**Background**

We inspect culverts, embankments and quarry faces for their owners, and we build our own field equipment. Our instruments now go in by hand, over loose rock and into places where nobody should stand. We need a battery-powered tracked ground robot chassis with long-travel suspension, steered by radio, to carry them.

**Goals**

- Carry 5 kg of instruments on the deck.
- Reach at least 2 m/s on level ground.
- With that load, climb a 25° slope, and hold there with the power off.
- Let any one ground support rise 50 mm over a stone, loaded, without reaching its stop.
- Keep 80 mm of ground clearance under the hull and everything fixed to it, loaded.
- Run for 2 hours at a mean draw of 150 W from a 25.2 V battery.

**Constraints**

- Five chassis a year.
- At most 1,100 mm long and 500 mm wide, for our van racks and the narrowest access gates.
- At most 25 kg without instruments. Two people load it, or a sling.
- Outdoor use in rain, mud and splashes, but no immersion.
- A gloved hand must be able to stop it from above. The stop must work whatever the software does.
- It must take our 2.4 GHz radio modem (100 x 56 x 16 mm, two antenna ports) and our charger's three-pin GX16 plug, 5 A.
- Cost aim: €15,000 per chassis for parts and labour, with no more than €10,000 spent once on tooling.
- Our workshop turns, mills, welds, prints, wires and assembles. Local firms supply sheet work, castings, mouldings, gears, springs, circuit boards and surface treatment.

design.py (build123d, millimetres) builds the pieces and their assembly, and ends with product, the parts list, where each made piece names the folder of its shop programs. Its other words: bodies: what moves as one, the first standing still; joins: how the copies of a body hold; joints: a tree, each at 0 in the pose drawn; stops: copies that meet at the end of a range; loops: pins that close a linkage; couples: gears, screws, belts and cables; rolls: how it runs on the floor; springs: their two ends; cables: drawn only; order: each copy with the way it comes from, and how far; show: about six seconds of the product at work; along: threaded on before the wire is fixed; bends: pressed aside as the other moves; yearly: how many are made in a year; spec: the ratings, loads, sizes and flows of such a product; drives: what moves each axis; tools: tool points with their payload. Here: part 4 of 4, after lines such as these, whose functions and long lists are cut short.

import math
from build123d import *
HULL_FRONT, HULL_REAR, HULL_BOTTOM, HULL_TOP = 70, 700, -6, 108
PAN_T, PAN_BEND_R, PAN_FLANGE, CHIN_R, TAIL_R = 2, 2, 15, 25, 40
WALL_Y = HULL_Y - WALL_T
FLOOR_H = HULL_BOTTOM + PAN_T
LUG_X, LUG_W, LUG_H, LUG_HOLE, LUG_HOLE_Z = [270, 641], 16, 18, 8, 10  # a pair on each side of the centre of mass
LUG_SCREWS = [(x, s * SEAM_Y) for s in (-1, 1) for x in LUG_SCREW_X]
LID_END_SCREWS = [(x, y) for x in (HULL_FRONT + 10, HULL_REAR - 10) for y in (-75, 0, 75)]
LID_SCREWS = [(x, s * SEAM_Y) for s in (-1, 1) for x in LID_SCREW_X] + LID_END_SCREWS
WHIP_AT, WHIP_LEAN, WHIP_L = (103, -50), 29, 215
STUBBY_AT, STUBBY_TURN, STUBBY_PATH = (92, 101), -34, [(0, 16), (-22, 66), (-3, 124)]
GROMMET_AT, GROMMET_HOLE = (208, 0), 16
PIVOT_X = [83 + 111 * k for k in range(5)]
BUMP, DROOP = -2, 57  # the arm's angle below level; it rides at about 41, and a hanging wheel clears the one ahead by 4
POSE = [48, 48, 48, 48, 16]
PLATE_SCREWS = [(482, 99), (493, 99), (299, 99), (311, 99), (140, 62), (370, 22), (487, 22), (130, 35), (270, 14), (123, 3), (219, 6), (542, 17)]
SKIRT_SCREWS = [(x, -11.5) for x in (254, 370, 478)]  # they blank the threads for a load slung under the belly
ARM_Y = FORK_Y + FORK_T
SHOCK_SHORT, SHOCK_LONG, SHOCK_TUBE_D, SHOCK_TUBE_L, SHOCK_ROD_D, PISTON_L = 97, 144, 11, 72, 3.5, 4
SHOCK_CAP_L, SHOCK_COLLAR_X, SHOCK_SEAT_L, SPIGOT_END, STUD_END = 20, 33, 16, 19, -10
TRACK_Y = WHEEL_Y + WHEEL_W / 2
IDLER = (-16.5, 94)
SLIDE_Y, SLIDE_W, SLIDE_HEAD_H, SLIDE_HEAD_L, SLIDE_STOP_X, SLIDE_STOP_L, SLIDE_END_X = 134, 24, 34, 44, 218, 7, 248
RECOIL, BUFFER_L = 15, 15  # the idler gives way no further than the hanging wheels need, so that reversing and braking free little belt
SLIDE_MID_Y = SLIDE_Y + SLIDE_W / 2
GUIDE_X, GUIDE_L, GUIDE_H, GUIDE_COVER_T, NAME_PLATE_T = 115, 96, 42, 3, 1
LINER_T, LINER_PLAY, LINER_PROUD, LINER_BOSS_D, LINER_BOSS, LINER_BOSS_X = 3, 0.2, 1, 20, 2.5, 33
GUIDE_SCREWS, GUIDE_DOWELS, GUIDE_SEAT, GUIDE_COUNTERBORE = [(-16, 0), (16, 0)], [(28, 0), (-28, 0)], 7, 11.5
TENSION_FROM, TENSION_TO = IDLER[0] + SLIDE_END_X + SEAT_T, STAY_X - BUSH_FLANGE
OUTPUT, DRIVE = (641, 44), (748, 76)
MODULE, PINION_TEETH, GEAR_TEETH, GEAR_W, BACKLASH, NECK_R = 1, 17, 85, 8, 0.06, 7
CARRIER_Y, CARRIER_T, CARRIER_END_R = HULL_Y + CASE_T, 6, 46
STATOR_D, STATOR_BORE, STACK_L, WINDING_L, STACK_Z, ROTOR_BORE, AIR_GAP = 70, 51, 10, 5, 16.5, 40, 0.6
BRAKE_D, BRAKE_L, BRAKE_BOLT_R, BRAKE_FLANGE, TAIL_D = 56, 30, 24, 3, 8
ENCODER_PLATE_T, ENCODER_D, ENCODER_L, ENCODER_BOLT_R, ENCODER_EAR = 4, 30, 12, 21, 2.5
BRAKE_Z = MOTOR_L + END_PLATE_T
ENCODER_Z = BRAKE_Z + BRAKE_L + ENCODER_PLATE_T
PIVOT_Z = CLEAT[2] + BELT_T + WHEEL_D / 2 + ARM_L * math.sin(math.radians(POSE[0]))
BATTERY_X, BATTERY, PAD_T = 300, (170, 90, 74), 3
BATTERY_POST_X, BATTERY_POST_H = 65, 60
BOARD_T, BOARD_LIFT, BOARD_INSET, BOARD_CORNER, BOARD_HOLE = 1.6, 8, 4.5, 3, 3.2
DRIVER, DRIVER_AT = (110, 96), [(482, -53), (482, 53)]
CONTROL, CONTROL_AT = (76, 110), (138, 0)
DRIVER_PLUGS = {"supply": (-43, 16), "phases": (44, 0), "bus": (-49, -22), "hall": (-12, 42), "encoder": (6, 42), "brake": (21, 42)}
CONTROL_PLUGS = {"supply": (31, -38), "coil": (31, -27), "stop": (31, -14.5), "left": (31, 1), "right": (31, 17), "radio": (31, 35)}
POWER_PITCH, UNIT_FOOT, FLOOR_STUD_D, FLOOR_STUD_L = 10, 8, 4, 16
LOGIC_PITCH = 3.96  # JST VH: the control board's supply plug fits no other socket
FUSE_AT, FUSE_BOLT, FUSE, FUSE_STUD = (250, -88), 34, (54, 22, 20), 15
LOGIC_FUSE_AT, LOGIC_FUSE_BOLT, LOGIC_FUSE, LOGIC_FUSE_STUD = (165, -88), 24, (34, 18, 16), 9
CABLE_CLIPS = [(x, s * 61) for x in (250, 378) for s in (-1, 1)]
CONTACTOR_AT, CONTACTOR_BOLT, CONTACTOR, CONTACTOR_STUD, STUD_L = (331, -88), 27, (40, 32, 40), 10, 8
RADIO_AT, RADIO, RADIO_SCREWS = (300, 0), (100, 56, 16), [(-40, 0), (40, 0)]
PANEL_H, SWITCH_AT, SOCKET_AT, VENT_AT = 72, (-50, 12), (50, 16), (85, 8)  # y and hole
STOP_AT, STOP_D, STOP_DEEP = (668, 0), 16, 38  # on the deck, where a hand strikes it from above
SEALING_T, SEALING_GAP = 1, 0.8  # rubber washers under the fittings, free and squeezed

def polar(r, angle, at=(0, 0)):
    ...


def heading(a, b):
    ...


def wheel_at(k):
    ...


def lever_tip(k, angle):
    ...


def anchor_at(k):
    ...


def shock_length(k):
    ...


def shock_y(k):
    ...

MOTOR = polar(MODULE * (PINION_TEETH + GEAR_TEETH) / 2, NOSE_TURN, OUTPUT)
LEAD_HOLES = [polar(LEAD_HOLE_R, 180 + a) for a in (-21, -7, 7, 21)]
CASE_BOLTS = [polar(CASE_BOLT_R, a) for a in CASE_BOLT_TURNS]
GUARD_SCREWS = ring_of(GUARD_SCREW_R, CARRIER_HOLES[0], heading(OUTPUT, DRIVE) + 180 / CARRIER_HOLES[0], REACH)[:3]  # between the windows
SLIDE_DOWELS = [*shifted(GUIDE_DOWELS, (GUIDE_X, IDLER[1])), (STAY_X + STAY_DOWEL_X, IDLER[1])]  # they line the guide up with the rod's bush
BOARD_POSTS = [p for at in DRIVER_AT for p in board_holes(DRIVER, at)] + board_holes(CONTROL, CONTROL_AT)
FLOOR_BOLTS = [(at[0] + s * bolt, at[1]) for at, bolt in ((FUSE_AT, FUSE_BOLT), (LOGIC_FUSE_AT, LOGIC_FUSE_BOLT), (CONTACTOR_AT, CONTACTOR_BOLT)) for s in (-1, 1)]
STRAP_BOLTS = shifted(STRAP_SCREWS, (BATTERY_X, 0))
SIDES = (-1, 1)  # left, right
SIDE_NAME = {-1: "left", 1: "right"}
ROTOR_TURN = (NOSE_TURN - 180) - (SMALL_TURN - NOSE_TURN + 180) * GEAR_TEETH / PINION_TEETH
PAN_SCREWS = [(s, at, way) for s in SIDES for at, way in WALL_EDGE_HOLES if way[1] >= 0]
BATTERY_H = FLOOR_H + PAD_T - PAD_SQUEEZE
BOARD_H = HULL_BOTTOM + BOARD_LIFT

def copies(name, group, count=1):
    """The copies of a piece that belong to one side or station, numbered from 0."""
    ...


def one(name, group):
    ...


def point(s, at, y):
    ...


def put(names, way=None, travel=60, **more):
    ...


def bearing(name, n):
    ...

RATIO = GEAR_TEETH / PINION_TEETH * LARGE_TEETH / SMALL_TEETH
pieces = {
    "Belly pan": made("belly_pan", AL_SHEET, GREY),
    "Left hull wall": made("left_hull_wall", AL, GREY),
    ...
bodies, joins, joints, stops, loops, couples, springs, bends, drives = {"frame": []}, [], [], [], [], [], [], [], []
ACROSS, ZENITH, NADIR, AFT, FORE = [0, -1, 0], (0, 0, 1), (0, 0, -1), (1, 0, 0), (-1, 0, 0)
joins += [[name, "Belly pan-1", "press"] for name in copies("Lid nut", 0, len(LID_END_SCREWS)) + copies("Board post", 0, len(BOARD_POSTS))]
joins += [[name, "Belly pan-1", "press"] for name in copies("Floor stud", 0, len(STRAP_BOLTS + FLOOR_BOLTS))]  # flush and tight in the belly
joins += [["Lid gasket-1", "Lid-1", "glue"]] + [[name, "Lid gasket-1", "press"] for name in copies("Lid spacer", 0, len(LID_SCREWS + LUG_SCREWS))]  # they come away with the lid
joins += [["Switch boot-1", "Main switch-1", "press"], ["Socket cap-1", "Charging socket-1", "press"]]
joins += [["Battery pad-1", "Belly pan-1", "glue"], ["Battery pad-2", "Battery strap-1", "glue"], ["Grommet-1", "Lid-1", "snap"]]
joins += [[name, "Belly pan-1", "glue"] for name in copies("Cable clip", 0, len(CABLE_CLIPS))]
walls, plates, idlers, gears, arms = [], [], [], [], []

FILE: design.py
for n, s in enumerate(SIDES):
    side, Side, out, inward = SIDE_NAME[s], SIDE_NAME[s].title(), (0, s, 0), (0, -s, 0)
    hull_wall, belt_copy = f"{Side} hull wall-1", one("Track belt", n)
    dowels = copies("Plate dowel", n, 2) + copies("Guide dowel", n, len(SLIDE_DOWELS)) + copies("Carrier dowel", n, 2)

    # motor, gear stage, chain stage and drive wheel
    bodies[f"{side} rotor"] = [one(name, n) for name in ("Rotor shaft", "Motor rotor", "Motor front bearing inner ring", "Motor rear bearing inner ring",
                                                         "Brake key", "Brake disc", "Encoder wheel", "Encoder set screw")]
    bodies[f"{side} output"] = [one(name, n) for name in ("Output gear", "Small sprocket", "Sprocket nut")] + copies("Output bearing outer ring", n, 2)
    bodies[f"{side} drive"] = ([one(name, n) for name in ("Drive hub", "Large sprocket", "Drive wheel")] + copies("Drive bearing outer ring", n, 2)
                               + copies("Sprocket screw, thread lock", n, 3) + copies("Drive wheel screw", n, 3))
    joints += [{"name": f"{side} {name}", "type": "hinge", "on": "frame", "moves": f"{side} {name}", "at": point(s, at, y), "axis": ACROSS}
               for name, at, y in (("drive", DRIVE, TRACK_Y), ("output", OUTPUT, CARRIER_Y), ("rotor", MOTOR, WALL_Y - STACK_Z))]
    couples += [{"follows": f"{side} output", "drive": f"{side} drive", "between": [one("Small sprocket", n), one("Large sprocket", n)], "belt": one("Chain", n)},
                {"follows": f"{side} rotor", "drive": f"{side} output", "ratio": -GEAR_TEETH / PINION_TEETH, "between": [one("Rotor shaft", n), one("Output gear", n)]},
                {"follows": f"{side} idler", "drive": f"{side} drive", "between": [one("Idler", n), one("Drive wheel", n)], "belt": belt_copy}]
    drives.append({"joint": f"{side} drive", "by": [one("Motor stator", n), one("Motor rotor", n)], "rated": round(0.75 * RATIO * 0.93, 1), "peak": 15, "speed": 1860, "brake": True})
    joins += [[one("Motor stator", n), one("Motor housing", n), "glue"], [one("Motor rotor", n), one("Rotor shaft", n), "glue"],
              [one("Brake key", n), one("Rotor shaft", n), "press"], [one("Shaft seal", n), one("Carrier plate", n), "press"],
              [one("Output circlip", n), one("Output spindle", n), "snap"], [one("Drive circlip", n), one("Drive spindle", n), "snap"]]
    joins += [[one(f"Motor {end} bearing inner ring", n), one("Rotor shaft", n), "press"] for end in ("front", "rear")]
    joins += [[ring_copy, one(seat_piece, n), "press"] for name, seat_piece in (("Output", "Output gear"), ("Drive", "Drive hub"), ("Idler", "Idler"))
              for ring_copy in copies(f"{name} bearing outer ring", n, 2)]
    joins += [[name, hull_wall, "press"] for name in dowels]
    joins += [[name, one("Motor end plate", n), "press"] for name in copies("Lead bush", n, len(LEAD_HOLES))]
    walls += [
        {"group": f"{side} rotor", "steps": [put(one("Rotor shaft", n)), put(one("Motor rotor", n), inward, 90), put(bearing("Motor front", n), out, 40),
                                             put(bearing("Motor rear", n), inward, 60)]},
        {"group": f"{side} wall", "steps": [
            put(hull_wall), put(dowels, out, 15), put(one("Motor housing", n), inward, 20), put(one("Motor stator", n), inward, 40),
            put(f"@{side} rotor", inward, 70), put(one("Motor end plate", n), inward, 60), put(copies("Lead bush", n, len(LEAD_HOLES)), inward, 15),
            put(copies("Motor screw", n, 4), inward, 60),
            put(one("Brake key", n), (*polar(1, ROTOR_TURN)[:1], 0, polar(1, ROTOR_TURN)[1]), 10), put([one("Brake body", n), one("Brake disc", n)], inward, 60),
            put(one("Encoder plate", n), inward, 20), put(copies("Brake screw", n, 3), inward, 50), put(one("Encoder wheel", n), inward, 20),
            put(one("Encoder set screw", n), AFT, 10), put(one("Encoder body", n), inward, 20), put(copies("Encoder screw", n, 2), inward, 20)]},
        put(f"@{side} wall", out, 120)]
    gears += [
        put(one("Output spindle", n), out, 20), put(one("Output spindle screw", n), out, 60),
        {"group": f"{side} gear", "steps": [put(one("Output gear", n)), put(bearing("Output", 2 * n), inward, 20), put(bearing("Output", 2 * n + 1), out, 20)]},
        put(f"@{side} gear", out, 60), put(one("Output circlip", n), out, 15), put(one("Gear case", n), out, 50),
        {"group": f"{side} carrier", "steps": [put(one("Carrier plate", n)), put(one("Shaft seal", n), out, 15), put(one("Drive spindle", n), out, 15),
                                               put(one("Drive spindle washer", n), inward, 10), put(one("Drive spindle screw", n), inward, 30)]},
        put(f"@{side} carrier", out, 50), put(copies("Carrier screw", n, len(CASE_BOLTS)) + [one("Case screw", n)], out, 40),
        put(one("Small sprocket", n), out, 30), put(one("Sprocket nut", n), out, 30),
        put(f"{Side} chain guard-1", out, 30), put(copies("Chain guard screw", n, len(GUARD_SCREWS)), out, 25),
        {"group": f"{side} drive wheel", "steps": [
            put(one("Drive hub", n)), put(bearing("Drive", 2 * n), inward, 20), put(bearing("Drive", 2 * n + 1), out, 20), put(one("Large sprocket", n), inward, 20),
            put(copies("Sprocket screw, thread lock", n, 3), inward, 30), put(one("Drive wheel", n), out, 80), put(copies("Drive wheel screw", n, 3), inward, 40)]},
        put(f"@{side} drive wheel", out, 100), put(one("Drive circlip", n), out, 15),
        put(one("Chain", n), in_place="wound")]  # laid round the sprockets and closed with a joining link

    # sprung idler
    bodies[f"{side} slide"] = ([one(name, n) for name in ("Idler slide", "Idler spindle", "Idler spindle screw", "Idler circlip", "Spring rod", "Tension spring washer")]
                               + copies("Idler bearing inner ring", n, 2))
    bodies[f"{side} idler"] = [one("Idler", n)] + copies("Idler bearing outer ring", n, 2)
    liner_end = GUIDE_L / 2 + LINER_PROUD
    stroke = [GUIDE_X + liner_end - SLIDE_STOP_X - IDLER[0], RECOIL]
    joints += [{"name": f"{side} slide", "type": "slide", "on": "frame", "moves": f"{side} slide", "at": point(s, (GUIDE_X, IDLER[1]), SLIDE_MID_Y), "axis": AFT, "range": stroke},
               {"name": f"{side} idler", "type": "hinge", "on": f"{side} slide", "moves": f"{side} idler", "at": point(s, IDLER, TRACK_Y), "axis": ACROSS}]
    stops += [{"joint": f"{side} slide", "at": end, "between": [one("Idler slide", n), stop]}
              for end, stop in zip(stroke, (one("Guide liner", 2 * n), one("Recoil buffer", n)))]
    springs.append({"copy": one("Tension spring", n), "from": [f"{side} slide", point(s, (TENSION_FROM, IDLER[1]), SLIDE_MID_Y)],
                    "to": ["frame", point(s, (TENSION_TO, IDLER[1]), SLIDE_MID_Y)]})
    bends.append([belt_copy, one("Idler", n)])
    joins.append([one("Name plate", n), one("Guide cover", n), "glue"])  # removable tape, as it hides the cover's screws
    joins += [[one("Rod bush", n), one("Spring bracket", n), "press"], [one("Idler circlip", n), one("Idler spindle", n), "snap"]]
    idlers += [
        put(one("Guide block", n), out, 30), put(copies("Guide screw", n, len(GUIDE_SCREWS)), out, 60), put(one("Guide liner", 2 * n), out, 50),
        put(one("Recoil buffer", n), out, 50), put(one("Buffer screw", n), out, 60),
        {"group": f"{side} stay", "steps": [put(one("Spring bracket", n)), put(one("Rod bush", n), FORE, 25)]},
        put(f"@{side} stay", out, 30), put(copies("Spring bracket screw", n, 2), out, 60), put(one("Idler slide", n), out, 50),
        put(one("Guide liner", 2 * n + 1), out, 30), put(one("Guide cover", n), out, 15), put(copies("Cover screw", n, 4), out, 20), put(one("Name plate", n), out, 10),
        put(one("Tension spring washer", n), out, 40), put(one("Tension spring", n), out, 40), put(one("Spring rod", n), AFT, 215),
        put(one("Idler spindle", n), out, 15), put(one("Idler spindle screw", n), out, 80),
        {"group": f"{side} idler", "steps": [put(one("Idler", n)), put(bearing("Idler", 2 * n), inward, 20), put(bearing("Idler", 2 * n + 1), out, 20)]},
        put(f"@{side} idler", out, 60), put(one("Idler circlip", n), out, 15)]

    # five sprung road wheels
    plates += [{"group": f"{side} plate", "steps": [
        put(f"{Side} side plate-1"), put(copies("Pivot stub", n, 5), out, 15), put(copies("Stub screw", n, 5), inward, 20), put(copies("Bumper", n, 5), out, 15),
        put(copies("Bumper screw", n, 5), out, 25), put(copies("Shock anchor", n, 4), out, 15), put(copies("Anchor screw", n, 8), out, 20)]},
        put(f"@{side} plate", out, 30), put(copies("Plate screw", n, len(PLATE_SCREWS)), out, 25)]
    plates.append(put(copies("Skirt screw", n, len(SKIRT_SCREWS)), out, 25))
    for k in (4, 3, 2, 1, 0):
        i, pivot_at, tip = 5 * n + k, (PIVOT_X[k], 0), lever_tip(k, POSE[k])
        arm_body, wheel_body, shock_body, rod_body = (f"{side} {name} {k + 1}" for name in ("arm", "wheel", "shock", "shock rod"))
        lever_copy = one("Shock lever", 4 * n + k - 1) if k else f"{Side} front lever-1"
        coil_copy = one("Middle spring", 3 * n + k - 1) if 0 < k < 4 else one("Rear spring" if k else "Front spring", n)
        way = heading(anchor_at(k), tip)
        along = (polar(1, way)[0], 0, polar(1, way)[1])
        bodies[arm_body] = ([one(name, i) for name in ("Swing arm", "Pivot hub", "Stop fork", "Pivot nut", "Lever pin", "Wheel axle", "Axle screw")] + [lever_copy]
                            + copies("Pivot bush", i, 2) + copies("Wheel bearing inner ring", i, 2)
                            + ([] if k else [one("Front shoe", n)] + copies("Shoe screw", n, 2)))
        bodies[wheel_body] = [one("Road wheel", i)] + copies("Wheel bearing outer ring", i, 2)
        bodies[shock_body] = [one("Shock cap", i), one("Shock body", i)]
        bodies[rod_body] = [one("Shock rod", i), one("Shock end", i), coil_copy]  # only the spring's seated end moves with the rod
        swing = [POSE[k] - DROOP, POSE[k] - BUMP]
        joints += [{"name": arm_body, "type": "hinge", "on": "frame", "moves": arm_body, "at": point(s, pivot_at, ARM_Y), "axis": ACROSS, "range": swing, "holds_by": "load"},
                   {"name": wheel_body, "type": "hinge", "on": arm_body, "moves": wheel_body, "at": point(s, wheel_at(k), TRACK_Y), "axis": ACROSS},
                   {"name": shock_body, "type": "hinge", "on": "frame", "moves": shock_body, "at": point(s, anchor_at(k), shock_y(k)), "axis": ACROSS},
                   {"name": rod_body, "type": "slide", "on": shock_body, "moves": rod_body, "at": point(s, tip, shock_y(k)), "axis": along,
                    "range": [SHOCK_SHORT - shock_length(k), SHOCK_LONG - shock_length(k)]}]
        loops.append({"between": [rod_body, arm_body], "at": point(s, tip, shock_y(k)), "axis": ACROSS})
        stops += [{"joint": arm_body, "at": end, "between": [one("Stop fork", i), one("Bumper", i)]} for end in swing]
        springs.append({"copy": coil_copy, "from": [shock_body, point(s, polar(SHOCK_COLLAR_X, way, anchor_at(k)), shock_y(k))],
                        "to": [rod_body, point(s, polar(-SHOCK_SEAT_L, way, tip), shock_y(k))]})
        couples.append({"follows": wheel_body, "drive": f"{side} drive", "between": [one("Road wheel", i), one("Drive wheel", n)], "belt": belt_copy})
        bends.append([belt_copy, one("Road wheel", i)])
        joins += [[name, one("Pivot hub", i), "press"] for name in copies("Pivot bush", i, 2)]
        joins += [[name, one("Road wheel", i), "press"] for name in copies("Wheel bearing outer ring", i, 2)]
        joins.append([coil_copy, one("Shock end", i), "press"])  # a light grip for fitting: 12 N or more of preload at full droop keeps it seated
        if not k:
            bends.append([belt_copy, one("Front shoe", n)])
            arms += [put(copies("Bracket standoff", n, 3), out, 30), put(one("Front bracket", n), out, 30), put(copies("Bracket screw", n, 3), out, 45),
                       put(one("Front anchor spacer", n), out, 15)]
        arms += [
            {"group": shock_body, "steps": [put([one(name, i) for name in ("Shock cap", "Shock body", "Shock rod")]), put(coil_copy, along, 130), put(one("Shock end", i), along, 20)]},
            {"group": arm_body, "steps": [
                put(one("Pivot hub", i)), put(one("Pivot bush", 2 * i), inward, 15), put(one("Pivot bush", 2 * i + 1), out, 15), put(one("Stop fork", i), out, 30),
                put(one("Swing arm", i), out, 30), put(lever_copy, out, 30), put(one("Pivot nut", i), out, 15), put(f"@{shock_body}", inward if k else out, 30),
                put(one("Lever pin", i), inward if k else out, 25)]},
            put(f"@{arm_body}", out, 60), put(one("Pivot washer", i), out, 10), put(one("Pivot screw", i), out, 20), put(one("Anchor pin", 4 * n + k - 1) if k else one("Front anchor pin", n), out, 25),
            {"group": wheel_body, "steps": [put(one("Road wheel", i)), put(bearing("Wheel", 2 * i), inward, 15), put(bearing("Wheel", 2 * i + 1), out, 15)]},
            put(one("Wheel axle", i), out, 15), put(f"@{wheel_body}", out, 50), put(one("Axle screw", i), out, 20)]
    arms += [put(one("Front shoe", n), out, 40), put(copies("Shoe screw", n, 2), out, 50)]

order = [
    put("Belly pan-1"), put(copies("Lid nut", 0, len(LID_END_SCREWS)), NADIR, 10), put(copies("Board post", 0, len(BOARD_POSTS)), NADIR, 15),
    put(copies("Floor stud", 0, len(STRAP_BOLTS + FLOOR_BOLTS)), NADIR, 20),
    put(["Panel seal-2", "Vent seal-1"], AFT, 10), put(["Charging socket-1", "Vent plug-1"], AFT, 50), put(["Panel nut-2", "Vent nut-1"], FORE, 45),
    put("Switch seal-1", FORE, 20), put("Main switch-1", FORE, 35), put("Switch nut-1", AFT, 35), put(["Switch boot-1", "Socket cap-1"], AFT, 35),
    put(["Motor driver board-1", "Motor driver board-2", "Control board-1"], ZENITH, 120), put(copies("Board screw", 0, len(BOARD_POSTS)), ZENITH, 20),
    put(["Main fuse-1", "Logic fuse-1", "Contactor-1", "Battery pad-1", *copies("Cable clip", 0, len(CABLE_CLIPS))], ZENITH, 120), put("Battery-1", ZENITH, 120),
    {"group": "strap", "steps": [put("Battery strap-1"), put("Battery pad-2", NADIR, 80)]},
    put("@strap", ZENITH, 120), put(copies("Strap nut", 0, len(STRAP_BOLTS)) + copies("Floor nut", 0, len(FLOOR_BOLTS)), ZENITH, 120),
    *walls,
    *[put([one("Pan screw", n) for n, hole in enumerate(PAN_SCREWS) if hole[2] == way], (-way[0], 0, -way[1]), 15) for way in ((0, 1), (1, 0), (-1, 0))],
    *plates, *idlers, *gears, *arms,
    put(["Track belt-1", "Track belt-2"], in_place="wound"),  # endless, and slipped over the wheels with the arms pressed up and the idler pushed back
    {"group": "deck", "steps": [
        put("Lid-1"), put("Grommet-1", ZENITH, 10), put(["Panel seal-1", *copies("Antenna seal", 0, 2)], ZENITH, 10),
        put(["Radio-1", "Long antenna-1", "Short antenna-1", "Stop button-1"], ZENITH, 45), put("Housing gasket-1", ZENITH, 30), put("Deck housing-1", ZENITH, 40),
        put(["Panel nut-1", *copies("Radio screw", 0, 2), *copies("Antenna nut", 0, 2), *copies("Housing screw", 0, 4)], NADIR, 45),
        put("Lid gasket-1", NADIR, 45), put(copies("Lid spacer", 0, len(LID_SCREWS + LUG_SCREWS)), NADIR, 10)]},
    put("@deck", ZENITH, 100), put(copies("Lid screw", 0, len(LID_SCREWS)), ZENITH, 20),
    put(copies("Lifting lug", 0, 2 * len(LUG_X)), ZENITH, 20), put(copies("Lug screw", 0, len(LUG_SCREWS)), ZENITH, 30),
]


def cable(d, colour, *corners):
    """A lead through (x, y, h) corners, each rounded to a little over three diameters."""
    corners = [Vector(x, y, PIVOT_Z + h) for x, y, h in corners]
    ways = [(b - a).normalized() for a, b in zip(corners, corners[1:])]
    through = [(corners[0], ways[0])]
    for corner, before, after in zip(corners[1:], ways, ways[1:]):
        setback = 3.3 * d * math.tan(math.radians(before.get_angle(after)) / 2)
        through += [(corner - before * setback, before), (corner + after * setback, after)]
    through.append((corners[-1], ways[-1]))
    return {"d": d, "finish": f"{colour} rubber", "through": [["frame", [round(v, 2) for v in p], [round(v, 4) for v in way]] for p, way in through]}


def at_height(p, h):
    return (p[0], p[1], h)


def plug(board_at, plugs, name, aside=0):
    return (board_at[0] + plugs[name][0], board_at[1] + plugs[name][1] + aside, BOARD_H + BOARD_T)


def arch(d, colour, start, end, h, *via):
    """Up from one terminal, across at the height h, and down onto another."""
    return cable(d, colour, start, at_height(start, h), *[at_height(p, h) for p in via], at_height(end, h), end)


def onto(d, colour, end, *corners):
    """Through the corners, then at the last one's height to a plug, and down into it."""
    return cable(d, colour, *corners, at_height(end, corners[-1][2]), end)


def trunk(y, h):
    """Rearward along the floor beside the battery, through the clips."""
    return [(215, y, h), (400, y, h)]


def to_switch(aside):
    y = SWITCH_AT[0] + aside
    return [(630, y, 88), (655, y, PANEL_H), (HULL_REAR - PAN_T - SEALING_GAP - 20, y, PANEL_H)]

# Rails, all from the 25.2 V pack (21 to 29.4 V) through its 60 A fuse
#   drive rail, 50 A peak: contactor, then 4 mm2 leads to the supply plug of each motor driver board
#   logic rail, 1.5 A: the 3 A logic fuse, the main switch, then the control board, which has its own fuse and makes 5 V, 1 A for the radio, and 3.3 V
#   release line, 1 A: from the logic rail through the stop button to each driver, for its brake, its 12 V gate supply, its 5 and 3.3 V and the precharge of its capacitors
#   charging, 5 A: the capped socket in the stern, to the pack's fused charging port, whose diode keeps the pins dead; the thermistor is on the third pin
# Each motor (9.4 A, 24 A peak): three 2.5 mm2 leads from its driver's bridge; its Hall sensors, its encoder (5 V) and its brake (0.4 A to
#   release it) have a plug each on that driver. A four-core cable carries the CAN bus and the release line from the control board to each driver.
# Stop button, on a four-core cable: one contact opens the contactor's coil, the other the release line. So the brakes close and the gates go dead
#   by wire, whatever the processors, a coasting motor or a welded contactor do. The main switch does the same.
# Radio: a serial and 5 V cable and two coaxial leads, through the grommet. The tilt sensor is on the control board. There is no fan.
POST_Y, POST_H = BATTERY[1] / 2 + 8, BATTERY_H + BATTERY_POST_H
PLUS, MINUS, CHARGE = (BATTERY_X - BATTERY_POST_X, -POST_Y, POST_H), (BATTERY_X + BATTERY_POST_X, -POST_Y, POST_H), (BATTERY_X + BATTERY_POST_X, POST_Y, POST_H)
FUSE_IN, FUSE_OUT = [(FUSE_AT[0] + s * FUSE_STUD, FUSE_AT[1], FLOOR_H + FUSE[2] + STUD_L) for s in SIDES]
LOGIC_OUT, LOGIC_IN = [(LOGIC_FUSE_AT[0] + s * LOGIC_FUSE_STUD, LOGIC_FUSE_AT[1], FLOOR_H + LOGIC_FUSE[2] + STUD_L) for s in SIDES]
CONTACT_IN, CONTACT_OUT = [(CONTACTOR_AT[0] + s * CONTACTOR_STUD, CONTACTOR_AT[1], FLOOR_H + CONTACTOR[2] + STUD_L) for s in SIDES]
COIL_TAG, RADIO_X = (CONTACTOR_AT[0], CONTACTOR_AT[1] + CONTACTOR[1] / 2, 14), RADIO_AT[0] - RADIO[0] / 2
control = {name: plug(CONTROL_AT, CONTROL_PLUGS, name) for name in CONTROL_PLUGS}
cables = [
    onto(5, "red", FUSE_IN, PLUS),
    arch(5, "red", FUSE_OUT, CONTACT_IN, 66),
    onto(3, "red", LOGIC_IN, FUSE_OUT, (250, -103, 38), (205, -103, 38)),
    cable(2, "red", LOGIC_OUT, at_height(LOGIC_OUT, 32), (185, -68, 32), *trunk(-63.5, 1), (400, -63.5, 88), *to_switch(-8)),
    onto(2, "red", plug(CONTROL_AT, CONTROL_PLUGS, "supply", LOGIC_PITCH / 2), *to_switch(8)[::-1], (400, -60, 88), *trunk(-60, 1)[::-1], (195, -48, 34)),
    onto(2, "black", plug(CONTROL_AT, CONTROL_PLUGS, "supply", -LOGIC_PITCH / 2), (MINUS[0] - 9, MINUS[1], POST_H), (320, -59, POST_H), (295, -59, 7), (215, -59, 7), (198, -56, 28)),
    onto(3.5, "grey", control["coil"], COIL_TAG, (COIL_TAG[0], -54, 14), (300, -54, 3), (215, -54, 3), (198, -36, 36)),
    onto(3.5, "yellow", control["stop"], at_height(STOP_AT, HULL_TOP + SEALING_GAP - STOP_DEEP), at_height(STOP_AT, 22), (636, 8, 22), (636, 8, 88), (560, 8, 88),
         (400, 57, 88), *trunk(57, 3)[::-1], (200, 36, 52)),  # a loop, so that the lid lifts
    cable(4.5, "grey", (HULL_REAR + SEALING_GAP - 16, SOCKET_AT[0], PANEL_H), (660, SOCKET_AT[0], PANEL_H), (630, SOCKET_AT[0], 92), (440, 80, 92), (CHARGE[0] + 35, 80, POST_H), (CHARGE[0], 80, POST_H), CHARGE),
    onto(3.5, "grey", control["radio"], (RADIO_X, 8, HULL_TOP + 10), (GROMMET_AT[0] + 2.5, 2, HULL_TOP + 17), (GROMMET_AT[0] + 2.5, 2, 68),
         (175, -40, 68), (105, -40, 60), (105, 35, 60)),  # a loop, so that the lid lifts far enough to reach the plug
    *[cable(2, "black", (RADIO_X, y, HULL_TOP + 12), (GROMMET_AT[0] + x, -2.5, HULL_TOP + 12), (GROMMET_AT[0] + x, -2.5, h), at_height(at, h), at_height(at, HULL_TOP + SEALING_GAP - 8))
      for at, x, y, h in ((WHIP_AT, -2.5, -18, 86), (STUBBY_AT, 0.5, -8, 80))],
]
for n, (s, board_at) in enumerate(zip(SIDES, DRIVER_AT)):
    driver = {name: plug(board_at, DRIVER_PLUGS, name) for name in DRIVER_PLUGS}
    leads = [(MOTOR[0] + u, s * (WALL_Y - STACK_Z - STACK_L - WINDING_L - 1.2), MOTOR[1] + v) for u, v in LEAD_HOLES]
    brake_tag = (MOTOR[0], s * (WALL_Y - BRAKE_Z - BRAKE_L + 8), MOTOR[1] + BRAKE_D / 2)
    encoder_tag = (MOTOR[0] - ENCODER_D / 2 - 6, s * (WALL_Y - ENCODER_Z - ENCODER_L / 2), MOTOR[1])
    cables += [
        arch(4, "red", CONTACT_OUT, plug(board_at, DRIVER_PLUGS, "supply", -POWER_PITCH / 2), 60 + 12 * n, (408, -80)),
        onto(4, "black", plug(board_at, DRIVER_PLUGS, "supply", POWER_PITCH / 2), (MINUS[0] + 9, MINUS[1], POST_H + 5 * n - 2.5), (405, -POST_Y, POST_H + 5 * n - 2.5)),
        *[onto(3, colour, plug(board_at, DRIVER_PLUGS, "phases", pole * POWER_PITCH), lead, (lead[0], s * 46, lead[2]))
          for colour, pole, lead in zip(("yellow", "green", "blue"), (-1, 0, 1), leads)],
        onto(3, "grey", driver["hall"], leads[3], (leads[3][0], s * 52, leads[3][2]), (548, s * 30, leads[3][2]), (520, s * 30, 48)),
        arch(3, "black", brake_tag, driver["brake"], 80),
        onto(3, "grey", driver["encoder"], encoder_tag, (548, encoder_tag[1], MOTOR[1]), (525, encoder_tag[1], 56)),
        onto(3.5, "blue", driver["bus"], control[SIDE_NAME[s]], at_height(control[SIDE_NAME[s]], 44), (190, s * 68, 44), *trunk(s * 68, 4), (410, s * 66, 38)),
    ]

ARMS = [[f"{SIDE_NAME[s]} arm {k + 1}" for s in SIDES] for k in range(5)]
TURNS = 200


def crossing(k):
    lifts = {name: (POSE[j] - 6) * (j == k) for j in range(5) for name in ARMS[j]}
    return {"move": {**lifts, **{f"{side} slide": 6 * (k < 5) for side in SIDE_NAME.values()}, **{f"{side} drive": TURNS * (k + 2) for side in SIDE_NAME.values()}}, "seconds": 0.9}


product = {
    "name": "Tracked ground robot with long-travel suspension",
    "yearly": 5,
    "pieces": pieces, "bodies": bodies, "joins": joins, "joints": joints, "stops": stops, "loops": loops, "couples": couples,
    "springs": springs, "bends": bends, "drives": drives, "cables": cables, "order": order,
    # The drive wheels stand clear of the floor and roll it through their belts; each side has its own motor, and they steer by their difference
    "rolls": {"along": FORE, "wheels": [[f"{SIDE_NAME[s]} drive", one("Drive wheel", n)] for n, s in enumerate(SIDES)], "driven_by": "left drive"},
    "show": [{"move": {"left drive": TURNS, "right drive": TURNS}, "seconds": 0.9}, *[crossing(k) for k in range(6)]],
    "tools": [{"on": "Lid-1", "at": [480, 0, PIVOT_Z + HULL_TOP], "payload_kg": 5}],
    "spec": {"grams": 20000, "size": [915, 450, None], "volts": 25.2, "watts": 150, "run_hours": 2, "use": "outdoor"},
}
